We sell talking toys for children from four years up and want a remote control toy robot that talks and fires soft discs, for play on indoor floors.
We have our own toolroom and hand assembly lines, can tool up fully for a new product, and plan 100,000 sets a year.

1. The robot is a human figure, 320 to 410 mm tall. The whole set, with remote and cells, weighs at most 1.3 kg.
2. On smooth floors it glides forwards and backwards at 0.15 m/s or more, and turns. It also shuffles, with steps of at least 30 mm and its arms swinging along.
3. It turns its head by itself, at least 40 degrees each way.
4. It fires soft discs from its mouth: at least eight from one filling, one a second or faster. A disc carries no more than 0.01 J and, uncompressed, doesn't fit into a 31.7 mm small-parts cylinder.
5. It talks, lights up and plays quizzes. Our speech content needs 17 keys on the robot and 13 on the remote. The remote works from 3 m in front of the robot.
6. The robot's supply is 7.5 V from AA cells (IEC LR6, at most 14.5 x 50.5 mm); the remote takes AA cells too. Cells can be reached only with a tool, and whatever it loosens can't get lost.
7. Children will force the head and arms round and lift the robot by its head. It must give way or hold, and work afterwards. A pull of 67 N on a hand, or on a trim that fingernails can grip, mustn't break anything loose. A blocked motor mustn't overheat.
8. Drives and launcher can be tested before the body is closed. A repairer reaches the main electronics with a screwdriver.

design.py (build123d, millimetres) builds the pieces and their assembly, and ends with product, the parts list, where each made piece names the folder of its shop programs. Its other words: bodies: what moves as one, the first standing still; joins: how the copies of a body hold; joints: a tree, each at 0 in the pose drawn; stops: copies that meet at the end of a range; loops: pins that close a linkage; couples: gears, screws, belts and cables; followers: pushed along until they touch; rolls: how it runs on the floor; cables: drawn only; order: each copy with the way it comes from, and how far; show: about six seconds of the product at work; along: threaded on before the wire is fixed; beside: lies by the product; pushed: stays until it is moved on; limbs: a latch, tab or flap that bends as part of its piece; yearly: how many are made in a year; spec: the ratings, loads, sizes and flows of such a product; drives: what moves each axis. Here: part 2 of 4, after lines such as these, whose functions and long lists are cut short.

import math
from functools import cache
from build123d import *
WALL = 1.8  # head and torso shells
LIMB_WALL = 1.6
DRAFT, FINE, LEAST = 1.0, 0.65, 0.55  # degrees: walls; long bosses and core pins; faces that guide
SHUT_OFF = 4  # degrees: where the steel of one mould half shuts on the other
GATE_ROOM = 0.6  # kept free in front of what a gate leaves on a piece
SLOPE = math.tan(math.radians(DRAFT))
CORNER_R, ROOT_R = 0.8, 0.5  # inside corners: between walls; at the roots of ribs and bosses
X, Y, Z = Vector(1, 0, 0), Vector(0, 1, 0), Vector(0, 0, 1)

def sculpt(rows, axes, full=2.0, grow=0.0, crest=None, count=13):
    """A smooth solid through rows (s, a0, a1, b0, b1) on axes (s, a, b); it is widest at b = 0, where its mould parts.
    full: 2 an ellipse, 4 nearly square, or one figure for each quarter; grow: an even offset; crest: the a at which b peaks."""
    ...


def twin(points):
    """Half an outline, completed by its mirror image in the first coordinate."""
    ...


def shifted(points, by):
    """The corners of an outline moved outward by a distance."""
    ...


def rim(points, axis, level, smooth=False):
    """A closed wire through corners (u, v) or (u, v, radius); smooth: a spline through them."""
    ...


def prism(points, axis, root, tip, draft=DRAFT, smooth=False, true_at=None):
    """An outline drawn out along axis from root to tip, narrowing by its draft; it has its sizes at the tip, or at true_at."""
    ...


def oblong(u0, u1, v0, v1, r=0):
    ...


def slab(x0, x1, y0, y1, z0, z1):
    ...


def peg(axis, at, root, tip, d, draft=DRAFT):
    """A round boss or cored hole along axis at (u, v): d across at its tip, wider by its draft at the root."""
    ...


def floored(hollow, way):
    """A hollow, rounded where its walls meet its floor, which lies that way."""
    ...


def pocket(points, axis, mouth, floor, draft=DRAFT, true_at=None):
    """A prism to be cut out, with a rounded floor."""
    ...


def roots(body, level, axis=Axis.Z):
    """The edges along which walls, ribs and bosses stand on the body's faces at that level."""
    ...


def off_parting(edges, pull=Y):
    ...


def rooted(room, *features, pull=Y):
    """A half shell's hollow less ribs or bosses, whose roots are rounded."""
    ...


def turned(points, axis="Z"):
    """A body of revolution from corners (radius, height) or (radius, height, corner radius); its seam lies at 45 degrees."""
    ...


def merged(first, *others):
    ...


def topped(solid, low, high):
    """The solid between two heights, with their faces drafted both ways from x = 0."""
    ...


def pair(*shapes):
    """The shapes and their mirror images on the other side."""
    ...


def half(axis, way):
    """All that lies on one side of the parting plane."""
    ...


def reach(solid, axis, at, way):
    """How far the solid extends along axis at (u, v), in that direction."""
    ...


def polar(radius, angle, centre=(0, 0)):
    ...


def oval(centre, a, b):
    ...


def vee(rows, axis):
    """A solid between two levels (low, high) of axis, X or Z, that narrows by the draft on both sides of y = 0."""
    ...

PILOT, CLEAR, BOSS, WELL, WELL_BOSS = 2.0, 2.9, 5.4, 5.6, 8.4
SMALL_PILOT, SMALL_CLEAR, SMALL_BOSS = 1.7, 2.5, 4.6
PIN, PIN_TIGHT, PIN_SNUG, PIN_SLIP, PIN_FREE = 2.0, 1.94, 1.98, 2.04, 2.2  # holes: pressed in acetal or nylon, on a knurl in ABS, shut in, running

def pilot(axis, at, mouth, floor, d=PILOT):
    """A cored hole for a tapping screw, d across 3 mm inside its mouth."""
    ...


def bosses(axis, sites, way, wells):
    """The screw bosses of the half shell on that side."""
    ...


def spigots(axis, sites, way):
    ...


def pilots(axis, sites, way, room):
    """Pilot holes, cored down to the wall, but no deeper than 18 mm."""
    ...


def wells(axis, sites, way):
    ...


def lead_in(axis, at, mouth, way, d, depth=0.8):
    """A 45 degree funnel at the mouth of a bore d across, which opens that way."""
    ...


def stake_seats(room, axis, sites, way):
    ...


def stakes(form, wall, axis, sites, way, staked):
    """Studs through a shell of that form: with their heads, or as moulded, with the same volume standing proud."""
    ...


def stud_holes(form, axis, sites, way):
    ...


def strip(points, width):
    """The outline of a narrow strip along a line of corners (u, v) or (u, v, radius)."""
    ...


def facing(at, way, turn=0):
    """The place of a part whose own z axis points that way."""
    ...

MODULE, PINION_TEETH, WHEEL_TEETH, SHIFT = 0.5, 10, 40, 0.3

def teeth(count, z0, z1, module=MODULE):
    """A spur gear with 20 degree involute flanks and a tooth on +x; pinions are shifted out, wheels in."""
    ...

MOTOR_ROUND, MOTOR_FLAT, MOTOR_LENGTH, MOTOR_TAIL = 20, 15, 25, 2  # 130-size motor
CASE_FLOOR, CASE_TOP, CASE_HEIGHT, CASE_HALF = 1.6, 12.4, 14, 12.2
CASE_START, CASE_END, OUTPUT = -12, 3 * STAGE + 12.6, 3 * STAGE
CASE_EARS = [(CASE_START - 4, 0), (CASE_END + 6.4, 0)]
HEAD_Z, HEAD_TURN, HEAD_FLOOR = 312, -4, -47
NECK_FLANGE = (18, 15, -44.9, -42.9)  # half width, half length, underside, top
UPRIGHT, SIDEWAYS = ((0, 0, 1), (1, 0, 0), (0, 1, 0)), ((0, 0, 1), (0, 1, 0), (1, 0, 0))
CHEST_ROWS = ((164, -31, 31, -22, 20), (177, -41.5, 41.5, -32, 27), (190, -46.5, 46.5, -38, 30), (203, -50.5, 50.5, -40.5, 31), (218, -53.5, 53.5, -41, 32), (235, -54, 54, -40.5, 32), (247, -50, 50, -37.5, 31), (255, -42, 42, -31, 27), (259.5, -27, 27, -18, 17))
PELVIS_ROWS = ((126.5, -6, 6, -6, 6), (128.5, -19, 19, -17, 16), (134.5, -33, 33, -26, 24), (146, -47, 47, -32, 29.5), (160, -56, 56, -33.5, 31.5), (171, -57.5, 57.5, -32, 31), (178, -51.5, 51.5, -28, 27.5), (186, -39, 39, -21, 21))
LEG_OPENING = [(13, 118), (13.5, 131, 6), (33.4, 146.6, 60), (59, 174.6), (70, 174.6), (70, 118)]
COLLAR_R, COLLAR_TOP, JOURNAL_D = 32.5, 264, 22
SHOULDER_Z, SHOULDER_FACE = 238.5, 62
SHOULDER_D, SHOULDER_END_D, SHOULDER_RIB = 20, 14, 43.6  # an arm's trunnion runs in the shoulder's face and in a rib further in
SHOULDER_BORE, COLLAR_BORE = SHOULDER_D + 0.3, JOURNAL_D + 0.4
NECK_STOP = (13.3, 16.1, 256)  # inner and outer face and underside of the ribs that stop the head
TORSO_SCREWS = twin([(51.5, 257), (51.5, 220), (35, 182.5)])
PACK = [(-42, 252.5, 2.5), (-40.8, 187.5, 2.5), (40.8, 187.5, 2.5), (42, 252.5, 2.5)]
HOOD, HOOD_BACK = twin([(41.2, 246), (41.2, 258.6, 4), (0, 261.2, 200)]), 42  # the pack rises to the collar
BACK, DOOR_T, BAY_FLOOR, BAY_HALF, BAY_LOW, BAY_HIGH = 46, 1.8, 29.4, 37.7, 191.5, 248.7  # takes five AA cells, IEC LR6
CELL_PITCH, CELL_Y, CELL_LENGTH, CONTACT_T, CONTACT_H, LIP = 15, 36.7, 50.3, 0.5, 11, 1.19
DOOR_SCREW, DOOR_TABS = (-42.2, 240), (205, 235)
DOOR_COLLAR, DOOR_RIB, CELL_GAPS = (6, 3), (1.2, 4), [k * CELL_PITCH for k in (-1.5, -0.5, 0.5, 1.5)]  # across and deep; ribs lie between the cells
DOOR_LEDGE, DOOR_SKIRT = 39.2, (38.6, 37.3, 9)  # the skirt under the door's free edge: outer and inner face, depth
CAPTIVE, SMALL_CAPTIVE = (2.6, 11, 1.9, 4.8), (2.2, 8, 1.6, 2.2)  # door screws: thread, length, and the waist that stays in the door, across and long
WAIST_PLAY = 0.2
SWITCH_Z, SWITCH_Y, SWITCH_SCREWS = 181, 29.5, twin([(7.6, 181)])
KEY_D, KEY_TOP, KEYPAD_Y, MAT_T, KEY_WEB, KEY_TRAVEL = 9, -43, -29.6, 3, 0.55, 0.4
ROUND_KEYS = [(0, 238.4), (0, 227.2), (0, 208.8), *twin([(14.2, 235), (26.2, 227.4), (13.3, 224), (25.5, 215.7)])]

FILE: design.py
SHAPED_KEYS = [[(2.6, 221, 0.8), (2.6, 215.2, 0.8), (6.4, 211.8, 0.8), (12.2, 211.8, 0.8), (9.6, 218, 7)], [(2.6, 196.4, 0.8), (9.6, 199.6, 7), (12.2, 205.8, 0.8), (6.4, 205.8, 0.8), (2.6, 202.4, 0.8)], [(18.2, 206.6, 1), (16.8, 201, 12), (13.2, 196.4, 1), (18.2, 192.2, 1), (22.8, 198.6, 16), (24.8, 206.6, 1)]]
SHAPED_KEYS += [[(-p[0], *p[1:]) for p in key] for key in SHAPED_KEYS]
PILL_D, PILL_T = 3.5, 0.5  # carbon pills, moulded into the key mats
KEYPAD_SCREWS = [(0, 191.5), *twin([(31, 205), (23.5, 240.5)])]
MAT_POSTS = twin([(7, 231.6), (19.6, 220.2), (16, 210.4)])  # they hold the key mat on its board
ARC_INNER = [(5, 245.2), (15, 243.5), (25, 238.9), (32.4, 231), (35.8, 222), (38.2, 215.2), (42.2, 212), (45.6, 212.6)]
ARC_OUTER = [(6, 253), (18, 251.3), (30, 245.8), (39.3, 235.5), (43, 226), (44.8, 221), (46.6, 218.6), (47.2, 216)]
ARC_RISE = 5.4
ARC_LAMPS = twin([(9, 248), (34.8, 233), (38.2, 224)])
BELLY = twin([(0, 185.5, 40), (17, 182.5, 25), (26.5, 173, 2), (24, 156, 40), (10, 141.5, 20), (0, 138.5, 10)])
JEWEL = twin([(0, 161, 12), (14, 165, 2), (12.5, 158, 4), (3.5, 148.6, 2.5)])
BELLY_STUDS, JEWEL_STUDS, ARC_STUDS = twin([(18, 169)]), [(0, 156)], [(0, 249.4), *twin([(43, 216.5)])]
BEZEL_W, PELVIS_SEAM = 2.3, 0.8
MAIN_SCREWS, MAIN_Y = twin([(21, 191), (21, 237)]), 21.4
NECK_PLATE_Z, PELVIS_PLATE_Z, PLATE_T, FORK_X, PLATE_END = 247.2, 153, 2, 16, 23
NECK_FORK, PELVIS_FORK = (0.7, 3.5), (1, 4.5)  # half thickness, height of a prong
LEG_X, LEVER_T = 44, 2.8


def chest_form(grow=0.0):
    return sculpt(CHEST_ROWS, UPRIGHT, (3, 3, 3.5, 3.5), grow)


def pelvis_form(grow=0.0):
    return sculpt(PELVIS_ROWS, UPRIGHT, 2.6, grow)


@cache
def trunk(grow=0.0):
    return merged(chest_form(grow), pelvis_form(grow))


@cache
def torso_skin(grow=0.0):
    bead = [(25.6 + grow, 57 - grow * 0.3), (27.4 + grow, 58 - grow * 0.3, 1.2), (27.4 + grow, SHOULDER_FACE + 1 + grow, 2.4)] if grow > -1 else [(25.6 + grow, SHOULDER_FACE + 1 + grow)]
    barrel = Pos(0, 0, SHOULDER_Z) * turned([(0, 22), (22 + grow, 22), *bead, (0, SHOULDER_FACE + 1 + grow)], "X") & vee((0, SHOULDER_FACE + 0.2 + grow), "X")
    collar = peg("Z", (0, 0), 246, 270, 2 * (COLLAR_R + grow), 0).rotate(Axis.Z, 50) & vee((200, COLLAR_TOP + grow), "Z")
    return merged(trunk(grow) & vee((PELVIS_ROWS[0][0] + 0.1 - grow, 300), "Z"), *pair(barrel), collar)


def torso_room(way):
    """The hollow of one shell, rounded under the collar's top and behind the shoulders' faces."""
    room = torso_skin(-WALL) & half("Y", way)
    ends = [edge for edge in off_parting(room.edges()) if edge.center().Z > COLLAR_TOP - WALL - 1 or abs(edge.center().X) > SHOULDER_FACE - WALL - 1]
    return room.fillet(CORNER_R, ends)


def forks(way, level, half_t, prong):
    """Two ribs with a notch, between which a plate is trapped."""
    rib = prism(oblong(FORK_X - half_t, FORK_X + half_t, level - prong, level + PLATE_T + prong), "Y", way * 45, way * (PLATE_END - 3.5))
    return pair(rib - prism(oblong(0, 30, level - 0.05, level + PLATE_T + 0.05), "Y", way * 10, way * (PLATE_END + 0.1)))


def torso_fittings(way):
    """The ribs that bear the arms, and the forks for the pelvis."""
    bearing = prism(oblong(SHOULDER_RIB + 0.2, SHOULDER_RIB + 1.6, SHOULDER_Z - 14, SHOULDER_Z + 30), "Y", way * 45, -way, FINE)
    return [*pair(bearing), *forks(way, PELVIS_PLATE_Z, *PELVIS_FORK)]


def torso_bores():
    return [*pair(peg("X", (0, SHOULDER_Z), 57, 70, SHOULDER_BORE, 0)), peg("X", (0, SHOULDER_Z), -50, 50, SHOULDER_END_D + 0.3, 0), peg("Z", (0, 0), 260, 270, COLLAR_BORE, 0)]


def leg_openings(way):
    return pair(prism(LEG_OPENING, "Y", -way, way * 50, true_at=way * 25))


def key_shapes(root, tip, grow=0.0, draft=DRAFT):
    return [*(peg("Y", at, root, tip, KEY_D + 2 * grow, draft) for at in ROUND_KEYS), *(prism(shifted(key, grow), "Y", root, tip, draft) for key in SHAPED_KEYS)]


def pelvis_seam(way, top):
    """A fine ridge down the middle of the pelvis."""
    return pelvis_form(0.35) & prism(oblong(-PELVIS_SEAM / 2, PELVIS_SEAM / 2, 128.5, top), "Y", way * 8, way * 40, LEAST, true_at=way * 25)


def make_torso_front():
    x, y, z = NECK_MOTOR_END
    shelf = prism(oblong(x - 0.8, x + 0.8, z - 7, z - 0.05), "Y", -45, y + 1.5, LEAST, true_at=KEYPAD_Y)  # keeps the neck's motor in its cradle
    guide = prism([(LEG_X + 0.6, 172), (LEG_X + 2.2, 172), (LEG_X + 2.2, 175), (60, 175), (60, 176.6), (LEG_X + 0.6, 176.6)], "Y", -30, -0.3)  # keeps the leg on its shafts
    with BuildPart() as room:
        add(rooted(torso_room(-1), *torso_fittings(-1), *forks(-1, NECK_PLATE_Z, *NECK_FORK), shelf, *(peg("Y", at, -50, KEYPAD_Y, SMALL_BOSS) for at in KEYPAD_SCREWS)))
        add(rooted(room.part, *bosses("Y", TORSO_SCREWS, -1, False), *(peg("Y", at, -50, KEYPAD_Y - MAT_T, 2.4) for at in MAT_POSTS)), mode=Mode.REPLACE)
        add(pair(guide), mode=Mode.SUBTRACT)
        add(stake_seats(trunk(-WALL), "Y", [*ARC_STUDS, *BELLY_STUDS, *JEWEL_STUDS], -1), mode=Mode.SUBTRACT)
    with BuildPart() as shell:
        add(torso_skin())
        add([prism(oblong(k * 4 - 0.8, k * 4 + 0.8, 186.5 - abs(k) * 0.3, 191.5 - abs(k) * 0.3, 0.7), "Y", -30, -45) & chest_form(0.9) for k in range(-3, 4)])
        add([pelvis_seam(-1, 138), (prism(shifted(JEWEL, BEZEL_W), "Y", -20, -50, true_at=-35) & pelvis_form(2.7)) - prism(shifted(JEWEL, 0.1), "Y", -55, -15, true_at=-32)])  # a bezel stands round the jewel
        add(room.part, mode=Mode.SUBTRACT)
        add(half("Y", 1), mode=Mode.SUBTRACT)
        add(spigots("Y", TORSO_SCREWS, -1))
        add([*torso_bores(), *leg_openings(-1), *pilots("Y", TORSO_SCREWS, -1, torso_skin(-WALL))], mode=Mode.SUBTRACT)
        add([*key_shapes(-33, -45, 0.2), *(peg("Y", at, -20, -45, 4.4) for at in ARC_LAMPS), *stud_holes(trunk, "Y", [*ARC_STUDS, *BELLY_STUDS, *JEWEL_STUDS], -1)], mode=Mode.SUBTRACT)
        add([pilot("Y", at, KEYPAD_Y, KEYPAD_Y - 5.6, SMALL_PILOT) for at in KEYPAD_SCREWS], mode=Mode.SUBTRACT)
    return shell.part


def door_outline(grow=0.0):
    x, z = DOOR_SCREW
    return shifted([(-DOOR_LEDGE, 189.6, 1), (BAY_HALF - 0.1, 189.6, 1), (BAY_HALF - 0.1, 250.6, 1), (-DOOR_LEDGE, 250.6, 1), (-DOOR_LEDGE, z + 3.3), (x - 3.3, z + 3.3, 3), (x - 3.3, z - 3.3, 3), (-DOOR_LEDGE, z - 3.3)], grow)


def door_collar(grow, end):
    """Under the door's ear, from round its screw to x = end."""
    (x, z), r = DOOR_SCREW, DOOR_COLLAR[0] / 2 + grow
    return [(x - r, z - r, r - 0.1), (end, z - r), (end, z + r), (x - r, z + r, r - 0.1)]


def contact_seats(cells, floor, top, ends):
    """T-slots in a bay's end walls for (x, width, end) contact plates, which are a little wider and bite in."""
    lean, tools = (top - floor) * math.tan(math.radians(LEAST)), []
    for x, width, end in cells:
        face, back = ends[end], 1 if end else -1
        tools.append(prism([(floor, face), (top, face - back * lean), (top, face + back * (CONTACT_T + lean)), (floor, face + back * CONTACT_T)], "X", x - width / 2 + 0.03, x + width / 2 - 0.03, 0))
        tools.append(prism(oblong(x - width / 2 + 1.1, x + width / 2 - 1.1, face + back * 0.2, face - back * 1.8), "Y", top, floor, FINE))
    return tools


BRIDGE_W, END_W, TAIL_END, EYE_AT, EYE_D = 25, 10, -11.2, -9.3, 1.2
DIMPLE_D, DIMPLE_H, BRIDGE_DIMPLES = 2.2, 0.8, (-CELL_PITCH / 2, CELL_PITCH / 2)  # a dimple meets a cell's nub past the slot's lips, or centres a spring
BAY_CONTACTS = [(-2 * CELL_PITCH, END_W, 0), (2 * CELL_PITCH, END_W, 1), (-1.5 * CELL_PITCH, BRIDGE_W, 1), (-0.5 * CELL_PITCH, BRIDGE_W, 0), (0.5 * CELL_PITCH, BRIDGE_W, 1), (1.5 * CELL_PITCH, BRIDGE_W, 0)]


def tab_pockets():
    """They are cored through the bay's floor; the three sides that face the bay lean, so that the mould shuts on them."""
    root, top = 26, BACK - DOOR_T
    lean, draft = ((top - root) * math.tan(math.radians(angle)) for angle in (SHUT_OFF, FINE))
    outline = lambda tab, a, b: oblong(BAY_HALF - 0.5 - a, BAY_HALF + 1.5 + b, tab - 4.2 - a, tab + 4.2 + a)
    rooms = (0.2, GATE_ROOM)  # the door is gated on its upper tab
    return [Solid.make_loft([rim(outline(tab, lean, room + draft), "Y", root), rim(outline(tab, 0, room), "Y", top)], ruled=True) for tab, room in zip(DOOR_TABS, rooms)]


def make_torso_rear():
    pads = [prism(oblong(38, 43, low, high, 1), "Y", 20, 41) for low, high in ((204, 219), (229, 246))]
    housing, loop = oblong(-11.8, 11.8, 176.5, 190, 1.5), twin([(15, 175, 1), (15, 170, 2), (9, 166, 2)])
    bay, stops = prism(shifted(PACK, -1), "Y", 50, BAY_FLOOR - 1.6), pair(prism(oblong(*NECK_STOP, 266), "Y", HOOD_BACK, -1, LEAST))
    with BuildPart() as room:
        add(rooted(torso_room(1), *torso_fittings(1), *stops))
        add(pocket(shifted(PACK, -WALL), "Y", 8, BAY_FLOOR - 1.5, true_at=BACK))
        add(bay, mode=Mode.SUBTRACT)
        add([floored(hollow - bay, Y) for hollow in (prism(shifted(HOOD, -WALL), "Y", 0, HOOD_BACK - WALL, true_at=HOOD_BACK), prism(shifted(housing, -1.4), "Y", 15, SWITCH_Y + 4.7))])
        add(rooted(room.part, *forks(1, NECK_PLATE_Z, *NECK_FORK)), mode=Mode.REPLACE)
        add([*bosses("Y", TORSO_SCREWS, 1, True), *stops, *(peg("Y", at, 30, MAIN_Y, SMALL_BOSS) for at in MAIN_SCREWS), *(peg("Y", at, 40, SWITCH_Y, 4.2) for at in SWITCH_SCREWS)], mode=Mode.SUBTRACT)
    with BuildPart() as shell:
        add(torso_skin())
        add([prism(PACK, "Y", 6, BACK), prism(HOOD, "Y", 6, HOOD_BACK), peg("Y", DOOR_SCREW, 20, BACK, 9), prism(housing, "Y", 14, SWITCH_Y + 6.3), *pair(*pads)])
        add(pelvis_seam(1, 157.5))
        add(prism(loop, "Y", 22, 39) - prism(shifted(loop, -1.5), "Y", 40, 31.5))
        add(prism(oblong(-4.6, 4.6, 158, 165.5, 0.6), "Y", 25, 34) - prism(oblong(-3, 3, 159.5, 164), "Y", 35, 31))
        add(room.part, mode=Mode.SUBTRACT)
        add(half("Y", -1), mode=Mode.SUBTRACT)
        add([*torso_bores(), *leg_openings(1), *wells("Y", TORSO_SCREWS, 1)], mode=Mode.SUBTRACT)
        add([pocket(oblong(-BAY_HALF + 0.25, BAY_HALF - 0.25, BAY_LOW + CONTACT_T + LIP, BAY_HIGH - CONTACT_T - LIP, 1), "Y", 50, BAY_FLOOR, LEAST), prism(door_outline(0.15), "Y", BACK - DOOR_T, 50, 0)], mode=Mode.SUBTRACT)
        add([prism(oblong(x - 0.6, x + 0.6, 202, 238), "Y", BAY_FLOOR - 0.5, BAY_FLOOR + 3.2) for x in CELL_GAPS])
        add(contact_seats(BAY_CONTACTS, CELL_Y - CONTACT_H / 2, BACK, (BAY_LOW + CONTACT_T, BAY_HIGH - CONTACT_T)), mode=Mode.SUBTRACT)
        add([slab(x - 2, x + 2, 25, 31.5, *((BAY_HIGH, BAY_HIGH - 2.2) if end else (BAY_LOW, BAY_LOW + 2.2))) for x, _, end in BAY_CONTACTS[:2]], mode=Mode.SUBTRACT)
        add([*tab_pockets(), prism(door_collar(0.3, -BAY_HALF + 2), "Y", 47, BACK - DOOR_T - DOOR_COLLAR[1])], mode=Mode.SUBTRACT)
        add(prism(oblong(-DOOR_LEDGE - 0.3, 0.8 - BAY_HALF, BAY_LOW - 0.4, BAY_HIGH + 0.4), "Y", 47, BACK - DOOR_T - DOOR_SKIRT[2], LEAST, true_at=BACK), mode=Mode.SUBTRACT)
        add([pilot("Y", DOOR_SCREW, BACK - DOOR_T - DOOR_COLLAR[1], 26), *(pilot("Y", at, MAIN_Y, BAY_FLOOR - 1.2, SMALL_PILOT) for at in MAIN_SCREWS), *(pilot("Y", at, SWITCH_Y, SWITCH_Y + 5, SMALL_PILOT) for at in SWITCH_SCREWS)], mode=Mode.SUBTRACT)
        add(prism(oblong(-3.2, 3.2, SWITCH_Z - 1.8, SWITCH_Z + 1.8), "Y", 30, 40, 0), mode=Mode.SUBTRACT)
    return shell.part


def make_battery_door():
    line = twin([(36.5, 239), (22, 238, 12), (14, 228, 12)])
    inside, (rib, deep), (outer, inner, skirt) = BACK - DOOR_T, DOOR_RIB, DOOR_SKIRT
    low, high = BAY_LOW + CONTACT_T + LIP + 0.5, BAY_HIGH - CONTACT_T - LIP - 0.5
    with BuildPart() as door:
        add(prism(door_outline(), "Y", BACK - DOOR_T, BACK, 0))
        add([prism([(BAY_HALF - 1.9, BACK - 1), (BAY_HALF - 1.9, 42.6), (BAY_HALF + 1.5, 42.6), (BAY_HALF + 1.5, 43.7), (BAY_HALF + 1, BACK - DOOR_T - 0.1), (BAY_HALF - 0.1, BACK - DOOR_T - 0.1), (BAY_HALF - 0.1, BACK - 1)], "Z", tab - 4, tab + 4, 0) for tab in DOOR_TABS])
        add(peg("Y", (0, 188), BACK - 0.5, BACK + 0.7, 46, 0) & slab(-30, 30, 40, 50, 190.2, 215))  # thumb grip
        add([prism(oblong(k * 4.4 - 1, k * 4.4 + 1, 194, 208 - k * k * 0.55, 0.9), "Y", BACK + 1, BACK, 0) for k in range(-3, 4)], mode=Mode.SUBTRACT)
        add(prism([*line, *((p[0], p[1] - 1.1, *p[2:]) for p in line[::-1])], "Y", BACK + 1, BACK - 0.4, 0), mode=Mode.SUBTRACT)
        add([prism(oblong(x - rib / 2, x + rib / 2, low, high), "Y", inside + 0.5, inside - deep) for x in CELL_GAPS])
        add(prism(oblong(-outer, -inner, BAY_LOW, BAY_HIGH), "Y", inside + 0.5, inside - skirt, LEAST))  # it ties the far corner to the screw
        add(prism(door_collar(0, -inner - 0.5), "Y", inside + 0.5, inside - DOOR_COLLAR[1]))
        add([peg("Y", DOOR_SCREW, 40, inside, CLEAR), peg("Y", DOOR_SCREW, 40, 50, CAPTIVE[2] + WAIST_PLAY, 0)], mode=Mode.SUBTRACT)
    return door.part


def make_chest_arc(staked=True):
    sections = []
    for edges in zip(twin(ARC_INNER[::-1]), twin(ARC_OUTER[::-1])):
        a, b = (Vector(x, reach(chest_form(), "Y", (abs(x), z), -1) + 0.4, z) for x, z in edges)
        rise = Y * ARC_RISE * min((b - a).length / 7, 1)
        sections.append(Wire([Edge.make_bezier(a, a + (b - a) * 0.05 - rise, b + (a - b) * 0.05 - rise, b), *Polyline(b, b + Y * 3, a + Y * 3, a).edges()]))
    with BuildPart() as arc:
        add(Solid.make_loft(sections))
        add(chest_form(0.06), mode=Mode.SUBTRACT)
        add(stakes(chest_form, WALL, "Y", ARC_STUDS, -1, staked))
    return arc.part


def make_belly_plate(staked=True):
    with BuildPart() as plate:
        add(prism(BELLY, "Y", -15, -50, true_at=-33))
        add(trunk(1.9), mode=Mode.INTERSECT)
        add(trunk(0.06), mode=Mode.SUBTRACT)
        add(stakes(trunk, WALL, "Y", BELLY_STUDS, -1, staked))
        add(prism(shifted(JEWEL, BEZEL_W + 0.2), "Y", -31, -50, 0), mode=Mode.SUBTRACT)
    return plate.part


def make_belly_jewel(staked=True):
    with BuildPart() as jewel:
        add(prism(JEWEL, "Y", -15, -50, 0))
        add(pelvis_form(2.5), mode=Mode.INTERSECT)
        add(pelvis_form(0.06), mode=Mode.SUBTRACT)
        add(stakes(pelvis_form, WALL, "Y", JEWEL_STUDS, -1, staked))
        add([peg("Y", at, -40, reach(pelvis_form(2.5), "Y", at, -1) + 0.8, 1.6) for at in JEWEL_STUDS], mode=Mode.SUBTRACT)  # the dimple in its middle
    return jewel.part


def key_centres():
    return [*ROUND_KEYS, *((sum(p[0] for p in key) / len(key), sum(p[1] for p in key) / len(key)) for key in SHAPED_KEYS)]


def make_chest_keys():
    """One silicone mat: each key stands on a thin web over a pocket, with a contact pill under it."""
    face = KEYPAD_Y - MAT_T
    with BuildPart() as mat:
        add(prism(twin([(8, 245, 8), (19, 241.5, 4), (33, 231.5, 5), (32.5, 211, 4), (27.5, 207, 2), (25, 195, 6), (19, 189.5, 2), (6, 194.5, 2)]), "Y", KEYPAD_Y, face, 0))
        add(key_shapes(face + 0.3, KEY_TOP))
        fillet(mat.edges().group_by(Axis.Y)[0], 0.6)
        add(key_shapes(KEYPAD_Y + 1, face + KEY_WEB, 0.75, 0), mode=Mode.SUBTRACT)
        add([peg("Y", at, face + 0.3, KEYPAD_Y - KEY_TRAVEL - PILL_T, PILL_D, 0) for at in key_centres()])
        add([peg("Y", at, -25, -35, SMALL_BOSS + 0.6, 0) for at in KEYPAD_SCREWS], mode=Mode.SUBTRACT)
    return mat.part


def make_pill():
    with BuildPart() as pill:
        Cylinder(PILL_D / 2, PILL_T, align=(Align.CENTER, Align.CENTER, Align.MIN))
    return pill.part


def pill_places(centres, board):
    return [facing((x, board - KEY_TRAVEL, z), -Y) for x, z in centres]


def make_switch_body():
    """Slide switch; its lever points along z."""
    with BuildPart() as body:
        add([slab(-9.8, 9.8, -2.8, 2.8, -0.5, 0), slab(-5.3, 5.3, -2.8, 2.8, -1.5, 3.6), *(slab(x - 0.25, x + 0.25, -0.8, 0.8, -5, -1) for x in (-3, 0, 3))])
        add([*(peg("Z", (x, 0), -1, 1, 2.4, 0) for x, _ in SWITCH_SCREWS), slab(-3, 3, -1.55, 1.55, 1, 4)], mode=Mode.SUBTRACT)
    return body.part


def make_switch_lever():
    with BuildPart() as lever:
        add(slab(-1.5, 1.5, -1.5, 1.5, 1.05, 9))
    return lever.part


def contact_outline(width, tail):
    x, y = width / 2, CONTACT_H / 2
    return twin([(x, y, 1), (x, -y, 1), *([(1.7, -y, 0.5), (1.7, TAIL_END, 0.8)] if tail else [])])


def contact_plate(width, tail, dimples):
    with BuildPart() as plate:
        add(prism(contact_outline(width, tail), "Z", 0, CONTACT_T, 0))
        add([peg("Z", (x, 0), CONTACT_T, CONTACT_T + DIMPLE_H, DIMPLE_D, 45) for x in dimples])
        add([peg("Z", (x, 0), 0, DIMPLE_H, DIMPLE_D, 45) for x in dimples], mode=Mode.SUBTRACT)
        if tail:
            with Locations((0, EYE_AT)):
                Hole(EYE_D / 2)  # solder eye
    return plate.part


def make_bridge_contact():
    return contact_plate(BRIDGE_W, False, BRIDGE_DIMPLES)


def make_end_contact():
    return contact_plate(END_W, True, [0])


CELL_COIL, CELL_SPRING = (5, 0.5), BAY_HIGH - BAY_LOW - 2 * CONTACT_T - DIMPLE_H - CELL_LENGTH  # outside and wire; fitted length


def coil(outer, wire, length):
    with BuildPart() as spring:
        with BuildSketch():
            Circle(outer / 2)
            Circle(outer / 2 - wire, mode=Mode.SUBTRACT)
        extrude(amount=length)
    return spring.part


def make_cell_spring():
    return coil(*CELL_COIL, CELL_SPRING)


def make_cell():
    with BuildPart() as cell:
        add(turned([(0, 0), (7.15, 0, 0.5), (7.15, 49.1, 0.5), (2.55, 49.1), (2.55, CELL_LENGTH), (0, CELL_LENGTH)]))
    return cell.part


# ================================================================ neck drive
NECK_MODULE, NECK_TEETH, NECK_GEAR_Z, NECK_FACE = 0.8, 48, 251.4, 4
NECK_PINION = polar(NECK_MODULE * (PINION_TEETH + NECK_TEETH) / 2, -36)
NECK_CASE_TOP = 228.5
NECK_AXLE, WHEEL_AXLE, CASTER_PIN, SHORT_PIN, LID_PIN, AXLE_CHAMFER = 42, 52, 40, 10, 16, 0.3
NECK_CASE = Pos(NECK_PINION[0] - OUTPUT, NECK_PINION[1], NECK_CASE_TOP - CASE_HEIGHT)
NECK_MOTOR_END = (NECK_CASE * Pos(0, 0, -MOTOR_LENGTH - MOTOR_TAIL)).position
NECK_RANGE, NECK_OVERRUN, LUG_R, LUG_T = 45, 6, 17.6, 2.8  # the controller's range; so much further on a lug lies flat on the end of a rib
NECK_POSTS = [(NECK_PINION[0] - OUTPUT + x, NECK_PINION[1]) for x, _ in CASE_EARS]
CLUTCH_Z, CLUTCH_SPRING, DOG = NECK_GEAR_Z + NECK_FACE + 0.6, (236.2, 245.4), 0.8
CLUTCH_COIL, NECK_AXLE_Z = (6, 0.5), CLUTCH_Z + 4.5 - NECK_AXLE / 2
SPIGOT_FLAT, NECK_BORE, KEEPER = 9.8, 12, (COLLAR_TOP - WALL - 0.2, COLLAR_TOP - WALL - 1.9)


def neck_shank(root, grow=0.0):
    """Two flats key the neck gear, which is shut in between the spigot's shoulder and the neck plate."""
    tip = NECK_GEAR_Z + NECK_FACE + 0.2
    return peg("Z", (0, 0), root, tip, JOURNAL_D - 0.4 + 2 * grow) & prism(oblong(-SPIGOT_FLAT - grow, SPIGOT_FLAT + grow, -20, 20), "Z", root, tip)


def make_neck_spigot():
    half_w, half_l, under, top = NECK_FLANGE[0], NECK_FLANGE[1], HEAD_Z + NECK_FLANGE[2], HEAD_Z + NECK_FLANGE[3]
    with BuildPart() as spigot:
        add(prism(oblong(-half_w, half_w, -half_l, half_l, 2), "Z", under, top, 0))
        add([peg("Z", (0, 0), under + 0.5, COLLAR_TOP, 25.8), peg("Z", (0, 0), COLLAR_TOP + 0.5, 258.5, JOURNAL_D - 0.1), neck_shank(259)])
        add(peg("Z", (0, 0), *KEEPER, 25.2))  # this flange carries the robot when it is lifted by its head
        add([peg("Z", (0, 0), top + 1, 250, 16), turned([(0, top + 1), (11, top + 1), (11, top - 1), (8, top - 4.5), (0, top - 4.5)])], mode=Mode.SUBTRACT)
    return spigot.part

def make_neck_gear():
    top = NECK_GEAR_Z + NECK_FACE
    with BuildPart() as gear:
        add(teeth(NECK_TEETH, NECK_GEAR_Z, top, NECK_MODULE))
        add([peg("Z", (0, 0), top - 0.5, top + 3.1, 25.2), peg("Z", (0, 0), NECK_GEAR_Z + 0.5, NECK_PLATE_Z - 0.5, NECK_BORE + 3.6)])
        add(pair(Rot(0, 0, -NECK_RANGE - NECK_OVERRUN) * prism(oblong(12, LUG_R - 0.2, -LUG_T, 0), "Z", top - 0.5, top + 4.6, LEAST)))
        add(turned([(LUG_R - 1.9, top - 0.5), (LUG_R, top - 0.5), (LUG_R - 0.1, top + 4.6), (LUG_R - 1.8, top + 4.6)]) & prism(twin([(0, 0), polar(30, -NECK_RANGE - NECK_OVERRUN - 3)]), "Z", top - 1, top + 5, 0))  # braces the two lugs
        add([neck_shank(top + 8, 0.05), peg("Z", (0, 0), top + 1, NECK_GEAR_Z + 1.8, 19), peg("Z", (0, 0), 260, 240, NECK_BORE - 0.3)], mode=Mode.SUBTRACT)
        add(turned([(10.6, NECK_GEAR_Z - 1), (16, NECK_GEAR_Z - 1), (15.8, NECK_GEAR_Z + 1.8), (11.4, NECK_GEAR_Z + 1.8)]), mode=Mode.SUBTRACT)
    return gear.part


def dogs(level, count=6, outer=3.9):
    """Radial ridges with flanks at 45 degrees."""
    return [Rot(0, 0, 360 / count * k) * prism([(-DOG - 0.2, level - 0.2), (DOG + 0.2, level - 0.2), (0.1, level + DOG - 0.1), (-0.1, level + DOG - 0.1)], "X", 2, outer, 0) for k in range(count)]


def make_clutch_pinion():
    with BuildPart() as pinion:
        add(teeth(PINION_TEETH, NECK_GEAR_Z - 0.6, CLUTCH_Z, NECK_MODULE))
        add([peg("Z", (0, 0), NECK_GEAR_Z, CLUTCH_SPRING[1], 6), *(dog & peg("Z", (0, 0), 250, 260, 6.4, 0) for dog in dogs(CLUTCH_Z))])
        add(peg("Z", (0, 0), 240, 260, PIN + 0.06, FINE), mode=Mode.SUBTRACT)
    return pinion.part


def make_clutch_hub():
    with BuildPart() as hub:
        add([peg("Z", (0, 0), CLUTCH_Z, CLUTCH_Z + 2.2, 8.6, 0), peg("Z", (0, 0), CLUTCH_Z + 1, CLUTCH_Z + 4.5, 5)])
        add([*dogs(CLUTCH_Z + 0.03), peg("Z", (0, 0), 250, 270, PIN_TIGHT, 0)], mode=Mode.SUBTRACT)
    return hub.part


def make_spring_collar():
    with BuildPart() as collar:
        add(turned([(PIN_TIGHT / 2, -2.8), (3.6, -2.8), (3.6, 0), (2.3, 0), (2.2, 1.5), (PIN_TIGHT / 2, 1.5)]))
    return collar.part


def make_clutch_spring():
    return coil(*CLUTCH_COIL, CLUTCH_SPRING[1] - CLUTCH_SPRING[0])


def wire_pin(length, d=PIN, edge=AXLE_CHAMFER):
    with BuildPart() as pin:
        Cylinder(d / 2, length)
        chamfer(pin.edges().filter_by(GeomType.CIRCLE), edge)
    return pin.part


def make_wheel_axle():
    return wire_pin(WHEEL_AXLE)


def make_caster_pin():
    return wire_pin(CASTER_PIN)


def make_neck_axle():
    return wire_pin(NECK_AXLE)


def make_short_pin():
    return wire_pin(SHORT_PIN)


def make_lid_pin():
    return wire_pin(LID_PIN)


def trapped_plate(fork, sides, wing=4):
    """The outline of a plate whose front and rear edges sit in the shells' forks, with a tongue between them."""
    tongue = FORK_X - fork[0] - 0.45
    end = [(FORK_X + wing, PLATE_END, 1), (tongue, PLATE_END), (tongue, PLATE_END + 2.5, 0.5)]
    return twin([*((x, -y, *r) for x, y, *r in end[::-1]), *sides, *end])


def make_neck_plate():
    with BuildPart() as plate:
        add(prism(trapped_plate(NECK_FORK, [(41.8, -18, 3), (41.8, -8, 3), (FORK_X + 6, 8, 5)]), "Z", NECK_PLATE_Z, NECK_PLATE_Z + PLATE_T, 0))
        add([*(peg("Z", at, NECK_PLATE_Z + 0.5, NECK_CASE_TOP, BOSS) for at in NECK_POSTS), peg("Z", (0, 0), NECK_PLATE_Z + 1, NECK_GEAR_Z - 0.2, 19.6)])
        add([*(pilot("Z", at, NECK_CASE_TOP, NECK_PLATE_Z) for at in NECK_POSTS), peg("Z", (0, 0), 255, NECK_PLATE_Z - 1, NECK_BORE + 3.95), peg("Z", NECK_PINION, 245, 252, 6.45, 0)], mode=Mode.SUBTRACT)
    return plate.part


# ================================================================ walking linkage
HIP_Y, LINK_Y, HIP_Z, ANKLE_Z, SWING = 7, -5, 148, 45, 10
SHAFT, SHAFT_FREE, SHAFT_SLIP, ANKLE_PIN = 3, 3.1, 3.04, 50
HIP_SHAFT, HIP_FREE, HIP_SNUG, HIP_LENGTH, HIP_BOSS, FRAME_WALL = 4, 4.1, 3.96, 110, 7.6, 4
HIP_CHAMFER, LINK_HALF, LINK_FLANGE = 0.8, (5.5, 5), 2  # the link is an H section: its half sizes fore and aft and across
FRAME_HALF, ROCKER_Z, ROCKER_END, ROCKER_PIN, ROCKER_POST = 23.9, 160, 32.6, 3.8, 4.3
FRAME_RIBS = ((11, 19.3), 1.3, PLATE_END - 1.2)  # on each side of the torso's forks: middles, half thickness at the root, reach
LEVER_PIN, CRANK_PIN, ROD_PIN = (HIP_Y - 14, 171), (-9, SHOULDER_Z), 4.4
ROD_X, ROD_T, ROD_SHANK = 26.2, 2.4, (1.5, 7.5)


def make_pelvis_frame():
    (ribs, half_t, end), bottom = FRAME_RIBS, HIP_Z - 5.5
    ribbed = lambda wall, tip: [*(corner for x in ribs for corner in ((x - half_t, wall, 1), (x - half_t, tip), (x + half_t, tip), (x + half_t, wall, 1))), (FRAME_HALF, wall, 1)]
    outline = twin([*ribbed(LINK_Y - 6, -end), *ribbed(HIP_Y + 6, end)[::-1]])
    plate = trapped_plate(PELVIS_FORK, [(FRAME_HALF, -14, 2), (FRAME_HALF, 16, 2)], 6)
    with BuildPart() as frame:
        add([slab(-30, 30, -30, 30, PELVIS_PLATE_Z, PELVIS_PLATE_Z + PLATE_T), prism(outline, "Z", PELVIS_PLATE_Z + 0.5, bottom, true_at=PELVIS_PLATE_Z + 0.5)])
        fillet(roots(frame, PELVIS_PLATE_Z), CORNER_R)
        add(prism(plate, "Z", bottom - 1, ROCKER_Z, 0), mode=Mode.INTERSECT)
        add(pocket(oblong(FRAME_WALL - FRAME_HALF, FRAME_HALF - FRAME_WALL, LINK_Y - 3.8, HIP_Y + 3.8, 1), "Z", bottom - 1, PELVIS_PLATE_Z), mode=Mode.SUBTRACT)
        add([peg("Z", (0, HIP_Y), PELVIS_PLATE_Z + 1, ROCKER_Z - 2.2, 9), peg("Z", (0, HIP_Y), ROCKER_Z - 3, ROCKER_Z + 2.2, ROCKER_POST, 0)])
        add([pilot("Z", (0, HIP_Y), ROCKER_Z + 2.2, PELVIS_PLATE_Z - 0.5, SMALL_PILOT), *(peg("X", (y, HIP_Z), -30, 30, HIP_SNUG, 0) for y in (HIP_Y, LINK_Y))], mode=Mode.SUBTRACT)
    return frame.part


def make_hip_shaft():
    return wire_pin(HIP_LENGTH, HIP_SHAFT, HIP_CHAMFER)


def make_ankle_pin():
    return wire_pin(ANKLE_PIN, SHAFT)


def make_rocker():
    with BuildPart() as rocker:
        add(prism(twin([(20, -2.4), (20, 2.4)]), "Z", -2, 2, 0))
        add([peg("Z", (0, 0), -2, 2, 9, 0), Rot(45, 0, 0) * wire_pin(2 * ROCKER_END, ROCKER_PIN, HIP_CHAMFER).rotate(Axis.Y, 90)])
        add(peg("Z", (0, 0), -3, 3, ROCKER_POST + 0.1, 0), mode=Mode.SUBTRACT)
    return rocker.part


def make_arm_rod():
    """Lies flat; x and y here are the robot's y and z. It is bowed to pass behind the neck's gearbox, and swings the arm with its own leg."""
    (y0, z0), (y1, z1), (front, back) = LEVER_PIN, CRANK_PIN, ROD_SHANK
    with BuildPart() as rod:
        add(prism([(y0 - 2.4, z0 + 1.8), (y0 + 2.4, z0 - 1.8), (back, z0 + 16, 12), (back, z1 + 3, 8), (y1, z1 + 3), (y1, z1 - 3), (front, z1 - 3, 2.5), (front, z0 + 18, 8)], "Z", 0, ROD_T, 0))
        add([peg("Z", at, 0, ROD_T, 8.4, 0) for at in (LEVER_PIN, CRANK_PIN)])
        add([peg("Z", at, -1, 4, ROD_PIN + 0.3, 0) for at in (LEVER_PIN, CRANK_PIN)], mode=Mode.SUBTRACT)
    return rod.part


CRANK_FACE, CRANK_END, CRANK_D = ROD_X + ROD_T + 0.2, SHOULDER_RIB - 0.2, SHOULDER_END_D + 2.4
CRANK_SOCKET = 2  # the inner journal runs on into the crank, so that it stays in its rib when the arm is pulled or forced
TRUNNION_END = CRANK_END - CRANK_SOCKET
CRANK_FLOOR, POST_END, SHOULDER_COIL, POST_D = TRUNNION_END - 2.6, TRUNNION_END - 9.6, (7.3, 0.9), 5
PAD_X, PAD_D, TRUNNION_WALL = 64, 24, 2
ARM_SET = 7  # with the legs together, one arm hangs this far behind plumb and the other as far ahead


def shoulder_dogs(x, turn, outer):
    """Eight ridges on the end of the arm's trunnion, which a spring draws into grooves in the floor of the crank's socket."""
    return [Pos(x, 0, 0) * Rot(turn, 0, 0) * Rot(0, -90, 0) * dog for dog in dogs(0, 8, outer)]


def make_shoulder_spring():
    return coil(*SHOULDER_COIL, CRANK_FLOOR - POST_END)


def make_shoulder_crank():
    """Along x, with its pin ahead of the axis; turned over, it serves the other arm. Its rim keeps the arm in the torso."""
    pin = (CRANK_PIN[0], 0)
    with BuildPart() as crank:
        add(prism([(-3, -6.5), (pin[0] - 3.6, -3.4, 3), (pin[0] - 3.6, 3.4, 3), (-3, 6.5)], "X", CRANK_FACE, CRANK_FACE + 2.4, 0))
        add([peg("X", (0, 0), CRANK_FACE, CRANK_END, CRANK_D, 0.8), peg("X", pin, CRANK_FACE + 1, ROD_X - 0.2, ROD_PIN)])
        add(peg("X", pin, CRANK_FACE + 1, CRANK_FACE + 3.4, ROD_PIN + 0.2))  # guards the screw's tip
        add([peg("X", (0, 0), CRANK_FACE - 1, CRANK_FLOOR, CRANK_D - 4.4), peg("X", (0, 0), CRANK_FLOOR - 1, CRANK_END + 1, POST_D + 0.4, 0)], mode=Mode.SUBTRACT)
        add([peg("X", (0, 0), CRANK_END + 1, TRUNNION_END, SHOULDER_END_D + 0.3), *shoulder_dogs(TRUNNION_END - 0.03, ARM_SET, 6.2)], mode=Mode.SUBTRACT)
        add(peg("X", pin, 20, CRANK_FACE + 4, SMALL_PILOT, 0), mode=Mode.SUBTRACT)
    return crank.part


def make_leg_link():
    """Along z between its eyes, with its pins' axes along x. It swells both ways against buckling, when a foot is bent up."""
    length, (wide, deep) = HIP_Z - ANKLE_Z, LINK_HALF
    swell = lambda end, middle, short=0: twin([(end, short), (end, 10), (middle, 26), (middle, length - 26), (end, length - 10), (end, length - short)])
    with BuildPart() as link:
        add([prism(swell(3.4, wide), "X", 0, way * 6, true_at=0) for way in (1, -1)])
        add(prism(swell(3.5, deep, -1), "Y", -10, 10, 0), mode=Mode.INTERSECT)
        add([prism(swell(3.4 - LINK_FLANGE, wide - LINK_FLANGE, 4.5), "X", way * 7, way * LINK_FLANGE / 2) for way in (1, -1)], mode=Mode.SUBTRACT)
        add([peg("X", (0, z), 0, way * 3.7, HIP_BOSS) for z in (0, length) for way in (1, -1)])
        for z, d in ((0, SHAFT_FREE), (length, HIP_FREE)):
            add([peg("X", (0, z), -4, 4, d, 0), *(lead_in("X", (0, z), way * 3.7, way, d) for way in (1, -1))], mode=Mode.SUBTRACT)
    return link.part


# ================================================================ arms: the left one, about the middle of its shoulder
ARM_X, ELBOW_AT, ELBOW_TILT, FOREARM_TILT = 83, (0, 4, -48.5), 20, 29
ELBOW = Pos(ELBOW_AT) * Rot(-ELBOW_TILT, 0, 0)
WRIST = Pos(ELBOW_AT) * Rot(-FOREARM_TILT, 0, 0)
UPPER_ROWS = ((2, -16.3, 16, -11.4, 18), (14, -23.5, 12, -13.5, 20.6), (29, -31.5, 3.6, -14.5, 22.6), (43, -36.5, -2, -14, 22.4), (53, -37, -8, -11.5, 18), (59, -33, -16, -7, 10))
FOREARM_ROWS = ((-76, -24, -10, -5, 12), (-70, -29, 0, -12, 18.5), (-59, -31, 8, -16, 21.6), (-44, -29.5, 13.5, -17.3, 22.4), (-29, -25.5, 16, -16.8, 21.6), (-14, -20.3, 16.4, -14.4, 19.8), (-2, -16, 15.6, -11.6, 17.6))
FIST_ROWS = ((-75, -11, 8, -9, 3), (-72.5, -15.5, 12, -12.5, 7), (-67, -18, 14.2, -14.6, 10), (-58, -18.6, 14.6, -15, 11.5), (-47, -17, 13.5, -14, 12.5), (-36, -15, 13, -12.6, 13))
THUMB_ROWS = ((-70, -18, -11, -9, 2), (-67, -21.5, -8, -14, 3), (-60, -23, -7, -17, 3.5), (-52, -21.5, -7, -15.5, 3.5), (-45, -17.5, -9, -10, 2.5))
FINGERS = ((-13, -71, 13), (-5, -74.5, 13), (3, -74.5, 12.5), (9.6, -71, 11.5))  # middle and reach of each
FIST_FLANGE, FIST_DOWELS = (-38, -36), [(-1, -45), (-1, -62)]
CUFF_EDGE = [(-30, -48), (-12, -42.5, 15), (0, -41), (4, -45, 8), (9.5, -62, 30), (14.2, -76), (15, -95), (-30, -95)]  # seen from the front; outside it runs on as a guard
ARM_SCREWS = [(2, -31), (4, -60)]
TRIM_AT, BEZEL_AT, BEZEL_TOP = (-13.5, -83.5), (-14.5, -85), 25.4
CAP_ROWS = ((-21.5, -23.4, 22.1, -22.1, 22.1), (-11, -29, 24.3, -24.6, 24.6), (-2, -32.5, 26, -26, 26), (7, -31, 24.6, -24.8, 24.8), (14.5, -26, 19.5, -20.4, 20.4), (20.5, -19, 12, -14, 14), (24, -11, 4, -6.5, 6.5))
CAP_FACE, CAP_T = -20.55, 1.4
CAP_DOWELS, CAP_DOWEL_LENGTH = [(-14.5, 16.2), (-6, 20.4)], 3
TRIM_STUDS = [polar(way * 14.5, 90 - FOREARM_TILT, BEZEL_AT) for way in (1, -1)]
JEWEL_D, JEWEL_FLANGE, JEWEL_GAP = 9.3, (11.6, 1), 11  # the forearm's jewel goes in from inside, through a gap in the wrist's rib
ARCH = twin([(0, 6.5, 12), (13.5, 0.5, 14), (18.6, -13, 14), (18.8, -40)])
CAP_NOTCH = twin([(0, -16.5, 40), (18.6, -17.5, 1), (18.8, -40)])


def cap_form(grow=0.0):
    return sculpt(CAP_ROWS, ((1, 0, 0), (0, 0, 1), (0, 1, 0)), (2, 2.5, 2.5, 2), grow, 0) & vee((CAP_FACE - grow, 60), "X")


def forearm_form(grow=0.0):
    return ELBOW * sculpt(FOREARM_ROWS, SIDEWAYS, 2.4, grow)


def fist_form(grow=0.0):
    return sculpt(FIST_ROWS, SIDEWAYS, 3, grow)


def elbow_ring(z0, z1, grow, edge=0.0):
    ring = sculpt(tuple((z, -16, 15.8, -11.5, 17.8) for z in (z0, z1)), SIDEWAYS, 2.35, grow, None, 2)
    return ELBOW * (ring.fillet(edge, [e for e in ring.edges() if e.length > 20]) if edge else ring)


@cache
def arm_skin(grow=0.0):
    elbow = [elbow_ring(0.3, 3.3, 2, 1.3), elbow_ring(-3.3, -0.3, 2, 1.3), elbow_ring(-1, 1, 0.5)] if not grow else [elbow_ring(-5, 5, -2.4)]
    pad = peg("X", (0, 0), -3, PAD_X - ARM_X - grow, PAD_D + 2 * grow, 2).rotate(Axis.X, 40)
    return merged(ELBOW * topped(sculpt(UPPER_ROWS, SIDEWAYS, 2.3, grow), -20, UPPER_ROWS[-1][0] - 0.1 + grow), forearm_form(grow), *elbow, pad)


def wrist_ribs(way):
    """Two ribs that trap the fist's flange; in the outer half, the upper one ends square on each side of the jewel's way in."""
    low, high = FIST_FLANGE
    front, back = (WRIST * prism(oblong(-30, 30, a, b), "X", way * 30, -way, FINE, true_at=way * 24) for a, b in ((low - 1.7, low - 0.05), (high + 0.05, high + 1.7)))
    if way > 0:
        middle = (WRIST.inverse() * Pos(0, *BEZEL_AT)).position.Y
        back -= WRIST * prism(oblong(middle - JEWEL_GAP / 2, middle + JEWEL_GAP / 2, high - 1, high + 3), "X", -2, 31)
    return [front - WRIST * fist_form(0.12), back - WRIST * Pos(0, 0, 3) * fist_form(0.12)]


def make_left_arm_outer():
    with BuildPart() as room:
        add(arm_skin(-LIMB_WALL))
        add([*bosses("X", ARM_SCREWS, 1, False), *wrist_ribs(1), *stake_seats(forearm_form(-LIMB_WALL), "X", TRIM_STUDS, 1)], mode=Mode.SUBTRACT)
        add(peg("X", BEZEL_AT, 10, BEZEL_TOP - 2.4, 13.2, 3))
    with BuildPart() as shell:
        add(arm_skin())
        add(Pos(0, *BEZEL_AT) * turned([(0, 14), (9, 14), (8.4, BEZEL_TOP, 1.8), (0, BEZEL_TOP)], "X"))
        add(room.part, mode=Mode.SUBTRACT)
        add([half("X", -1), WRIST * prism(CUFF_EDGE, "Y", -40, 40, 0)], mode=Mode.SUBTRACT)
        add(spigots("X", ARM_SCREWS, 1))
        add([*pilots("X", ARM_SCREWS, 1, arm_skin(-LIMB_WALL)), *stud_holes(forearm_form, "X", TRIM_STUDS, 1), peg("X", BEZEL_AT, 20, 30, JEWEL_D + 0.15, 0)], mode=Mode.SUBTRACT)
    return shell.part


def trunnion(grow=0.0):
    """Hollow, and moulded with the arm: its two journals take what bends the arm sideways."""
    root, outer, inner, end = (x - ARM_X for x in (PAD_X + 1 - grow, SHOULDER_FACE - WALL - 0.7, SHOULDER_RIB + 2.6, TRUNNION_END - grow))
    large, small = SHOULDER_D / 2 + grow, SHOULDER_END_D / 2 - CRANK_SOCKET * SLOPE + grow
    return turned([(0, root), (large + (root - outer) * SLOPE, root), (large, outer), (small + (inner - end) * SLOPE, inner), (small, end, 0.5), (0, end)], "X")


def make_left_arm_inner():
    end, tip = TRUNNION_END - ARM_X, POST_END - ARM_X
    hollow = arm_skin(-LIMB_WALL) & half("X", -1)
    corners = off_parting(hollow.edges(), X)
    hollow = hollow.fillet(CORNER_R, [max(corners, key=lambda edge: edge.center().Z), min(corners, key=lambda edge: edge.center().X)])  # under the top, and in the pad
    room = rooted(hollow, *bosses("X", ARM_SCREWS, -1, True), *wrist_ribs(-1), pull=X)
    with BuildPart() as shell:
        add(arm_skin())
        add([trunnion(), peg("X", (0, 0), end + 0.5, tip, POST_D, FINE), *shoulder_dogs(end, 0, 5.5)])
        add([room, trunnion(-TRUNNION_WALL)], mode=Mode.SUBTRACT)
        add([half("X", 1), WRIST * prism(CUFF_EDGE, "Y", -40, 40, 0)], mode=Mode.SUBTRACT)
        add([*wells("X", ARM_SCREWS, -1), pilot("X", (0, 0), tip, end + 0.5)], mode=Mode.SUBTRACT)
    return shell.part


def make_right_arm_outer():
    return mirror(make_left_arm_outer(), Plane.YZ)


def make_right_arm_inner():
    return mirror(make_left_arm_inner(), Plane.YZ)


def cap_half(dowel, socket):
    """Each half has one dowel, whose end takes the gate, and a socket for its mate's."""
    with BuildPart() as cap:
        add(cap_form())
        add(prism(shifted(ARCH, 2.4), "X", 9, 40, 0) & cap_form(0.8))  # bead round the arch
        add(cap_form(-CAP_T) - [peg("Y", at, -30, 1, 4.2, FINE) for at in CAP_DOWELS], mode=Mode.SUBTRACT)
        add([half("Y", 1), peg("X", (0, 0), -30, -10, SHOULDER_BORE, 0)], mode=Mode.SUBTRACT)
        add([prism(ARCH, "X", -3, 40, 0), prism(CAP_NOTCH, "X", -2, -40, 0)], mode=Mode.SUBTRACT)
        add(peg("Y", dowel, -0.5, CAP_DOWEL_LENGTH, 2))
        add(peg("Y", socket, 0.5, -7, 2), mode=Mode.SUBTRACT)
    return cap.part


def make_shoulder_cap_a():
    """The front half of the left cap; turned round, the rear half of the right one. Dowelled to its mate, it is captive on the trunnion."""
    return cap_half(*CAP_DOWELS)


def make_shoulder_cap_b():
    return mirror(cap_half(*CAP_DOWELS[::-1]), Plane.XZ)


@cache
def fist_skin(grow=0.0):
    """In the frame of the wrist."""
    fingers = [Pos(0, y, z) * turned([(0, -far - grow), (4.4 + grow, -far - grow, 3 + grow), (4.9 + grow, 0), (4.5 + grow, 8 + grow, 3.6 + grow), (0, 8 + grow)], "X") for y, z, far in FINGERS]
    thumb = topped(sculpt(THUMB_ROWS, SIDEWAYS, 2.3, grow), THUMB_ROWS[0][0] - grow + 0.1, THUMB_ROWS[-1][0] + grow - 0.1)
    return merged(topped(fist_form(grow), FIST_ROWS[0][0] - grow + 0.1, FIST_FLANGE[1] + grow - 0.5), thumb, *fingers)


def fist_half(way):
    """Two dowels of the outer half enter bosses of the inner one."""
    with BuildPart() as room:
        add(fist_skin(-LIMB_WALL))
        add([peg("X", at, way * 30, -way, 4.6) for at in FIST_DOWELS], mode=Mode.SUBTRACT)
    with BuildPart() as shell:
        add([fist_skin(), topped(fist_form(1.4), FIST_FLANGE[0], FIST_FLANGE[1] - 0.02)])
        add([room.part, half("X", -way)], mode=Mode.SUBTRACT)
        if way > 0:
            add([peg("X", at, 0.5, -2.5, 2) for at in FIST_DOWELS])
        else:
            add([peg("X", at, 0.5, -6, 2.05) for at in FIST_DOWELS], mode=Mode.SUBTRACT)
    return shell.part


def make_left_fist_outer():
    return fist_half(1)


def make_left_fist_inner():
    return fist_half(-1)


def make_right_fist_outer():
    return mirror(make_left_fist_outer(), Plane.YZ)


def make_right_fist_inner():
    return mirror(make_left_fist_inner(), Plane.YZ)


def make_left_arm_trim(staked=True):
    outline = [(TRIM_AT[0] + p.X, TRIM_AT[1] + p.Y) for p in (Vector(*q).rotate(Axis.Z, -FOREARM_TILT) for q in oval((0, 0), 14.5, 21))]
    with BuildPart() as trim:
        add(prism(outline, "X", 0, 40, 1, True, 18))
        add(forearm_form(1.7), mode=Mode.INTERSECT)
        add([forearm_form(0.06), peg("X", BEZEL_AT, -5, 45, 17.9, 0)], mode=Mode.SUBTRACT)
        add(stakes(forearm_form, LIMB_WALL, "X", TRIM_STUDS, 1, staked))
    return trim.part


def make_right_arm_trim(staked=True):
    return mirror(make_left_arm_trim(staked), Plane.YZ)


def make_arm_jewel():
    with BuildPart() as jewel:
        r, (flange, thick) = JEWEL_D / 2, JEWEL_FLANGE
        add(turned([(0, 2), (r - 1.5, 1.5), (r - 1.4, -thick), (flange / 2, -thick), (flange / 2, 0), (r, 0), (r - 0.03, 2.6), (2.5, 3.4, 9), (0, 3.5)]))
    return jewel.part


# ================================================================ legs: the left one, about its parting plane
FOOT_X, ANKLE_HALF = 40, 20
THIGH_ROWS = ((86, -22.5, 19.5, -19, 18), (102, -24, 20.5, -20.3, 19), (118, -24.5, 22, -21, 19.8), (140, -23, 21, -20.2, 18.6), (154, -19.5, 17.5, -17.8, 14.5), (163, -13.5, 14.5, -16, 9), (168, -5, 8, -9, 3))
SHIN_ROWS = ((16, -47, 42, -35, 29), (32, -46.5, 42, -35, 28.6), (47, -43, 39.5, -32.5, 26.6), (60, -35.5, 34, -28, 23.4), (74, -29.8, 28.2, -24.2, 21.5), (88, -28.4, 24.6, -22.7, 21.2), (100, -28.2, 23.5, -22.4, 21.4), (112, -27.5, 23, -22, 21))
CUFF = [(-60, 114), (55, 88), (55, 0), (-60, 0)]
HEMS = {1: [(-60, 58), (-41, 48, 30), (-20, 21, 34), (22, 20, 30), (55, 58), (55, -5), (-60, -5)], -1: [(-60, 58), (-41, 48, 30), (-12, 27, 30), (20, 27, 30), (55, 58), (55, -5), (-60, -5)]}
SHIN_PANEL = [(-60, 100), (-19, 98.5, 5), (-19, 86, 10), (-22.5, 79, 4), (-19.5, 70, 10), (-31, 45), (-60, 45)]
THIGH_PANEL = [(-13, 80), (-13, 127, 5), (12, 125, 5), (14, 80)]
SHIN_SEAMS = [[(-29, 30), (-25, 44, 20), (-13, 53)], [(18, 52), (28, 44, 16), (31, 31)]]  # they run from the ankle's trim to the hem
HIP_SEAM = [(3, 132), (3, 142, 1), (-2.5, 144, 3), (-2.5, 152, 3), (3, 154, 1), (3, 163)]
HIP_STUDS = {1: [(-14, 140), (13.5, 140)], -1: [(-9, 130.5), (9, 130.5)]}
LEAD_WINDOW = oblong(-4.9, 1.9, 154.2, 159.6, 0.5)  # passes the plug of the foot's motor
LEG_SCREWS = [(-15.5, 112), (14, 104), (-20.5, 62), (21, 62)]
ANKLE_PAD, ANKLE_R = Pos(25.6, 2.5, 47.5) * Rot(0, -10, 0), 18.4
ANKLE_FLANGE = (12.4, 1.1)  # the trim traps the jewel by it
HIP_EDGE = [(-40, 123), (-16, 124, 10), (-6, 126), (0, 131, 1), (4, 127, 2), (14, 134, 10), (30, 139), (30, 180), (1, 180), (1, 163, 6), (-11, 149, 20), (-17, 137, 6), (-40, 128)]  # seen from the front


def thigh_form(grow=0.0):
    return sculpt(THIGH_ROWS, SIDEWAYS, 2.5, grow)


def shin_form(grow=0.0):
    return sculpt(SHIN_ROWS, SIDEWAYS, (2.35, 2.8, 2.8, 2.45), grow)


@cache
def leg_skin(way, grow=0.0):
    top = prism(shifted(CUFF, grow), "X", -way * 45, way * 45, 1.5, true_at=0)
    return merged(topped(thigh_form(grow), 0, THIGH_ROWS[-1][0] - 0.03 + grow), shin_form(grow) & top)


def swing_slot(root, tip, grow=0.0, true_at=None):
    """The link's shaft crosses the leg here; the ends of this slot stop the stride."""
    lift = (HIP_Y - LINK_Y) * math.sin(math.radians(SWING)) + HIP_SHAFT / 2
    return prism(shifted(oblong(LINK_Y - 2.3, LINK_Y + 2.4, HIP_Z - lift, HIP_Z + lift, 1.7), grow), "X", root, tip, DRAFT if grow else LEAST, true_at=true_at)


def shin_panel(way):
    return shin_form(0.6) & prism(SHIN_PANEL, "X", -way * 2, way * 40)


def shin_gussets():
    """They tie the two lower screw bosses to the walls, against a hard landing."""
    ribs = [rib for y, z in LEG_SCREWS[2:] for rib in (oblong(y, y + math.copysign(20, y), z - 0.7, z + 0.7), oblong(y - 0.7, y + 0.7, z - 7, z + 18))]
    return [prism(rib, "X", 30, 4, LEAST) for rib in ribs]


def link_fork(root, tip, filled=False):
    """Two prongs keep the link's upper eye in line with its shaft while the leg is slid on."""
    inner, outer = HIP_BOSS / 2 + 0.5, HIP_BOSS / 2 + 1.9
    spans = [(-outer, outer)] if filled else [(-outer, -inner), (inner, outer)]
    return [prism(oblong(LINK_Y + a, LINK_Y + b, HIP_Z - 2.5, HIP_Z + 2.5), "X", root, tip, LEAST, true_at=0.2) for a, b in spans]


def make_left_leg_outer():
    with BuildPart() as room:
        add(leg_skin(1, -LIMB_WALL))
        add([*link_fork(30, 0.2, True), peg("X", (HIP_Y, HIP_Z), 30, 0.2, HIP_BOSS), swing_slot(30, 0.2, 1.8), ANKLE_PAD * peg("X", (0, 0), 9, -1.6, 2 * ANKLE_R, 0), peg("X", (HIP_Y, ANKLE_Z), 30, FOOT_X + ANKLE_HALF + 0.2 - LEG_X, 6.4)], mode=Mode.SUBTRACT)
        add(rooted(room.part & half("X", 1), *bosses("X", LEG_SCREWS, 1, False), *shin_gussets(), pull=X), mode=Mode.REPLACE)
    with BuildPart() as shell:
        add(leg_skin(1))
        add([shin_panel(1), thigh_form(0.5) & prism(THIGH_PANEL, "X", 5, 40), ANKLE_PAD * peg("X", (0, 0), -8, 0, 2 * ANKLE_R - 1, 12)])
        add([shin_form(0.35) & prism(strip(seam, 1.2), "X", 8, 40, 0) for seam in SHIN_SEAMS])
        add(ANKLE_PAD * peg("X", (0, 0), 9, 0, 2 * ANKLE_R + 0.4, 12), mode=Mode.SUBTRACT)
        add(ANKLE_PAD * peg("X", (0, 0), -1, 1, 19.4, 12))  # centres the jewel
        add(room.part, mode=Mode.SUBTRACT)
        add([half("X", -1), prism(HEMS[1], "X", -1, 40, true_at=15)], mode=Mode.SUBTRACT)
        add([*spigots("X", LEG_SCREWS, 1), *link_fork(0.2, -5)])
        add([lead_in("X", (HIP_Y, HIP_Z), 0.2, -1, HIP_FREE + 0.3, 0.6), *stud_holes(thigh_form, "X", HIP_STUDS[1], 1)], mode=Mode.SUBTRACT)
        add([*pilots("X", LEG_SCREWS, 1, leg_skin(1, -LIMB_WALL)), peg("X", (HIP_Y, HIP_Z), -1, 13, HIP_FREE, FINE), swing_slot(-1, 13, 0.1), peg("X", (HIP_Y, ANKLE_Z), 5, 21.2, SHAFT_SLIP, FINE)], mode=Mode.SUBTRACT)
    return shell.part
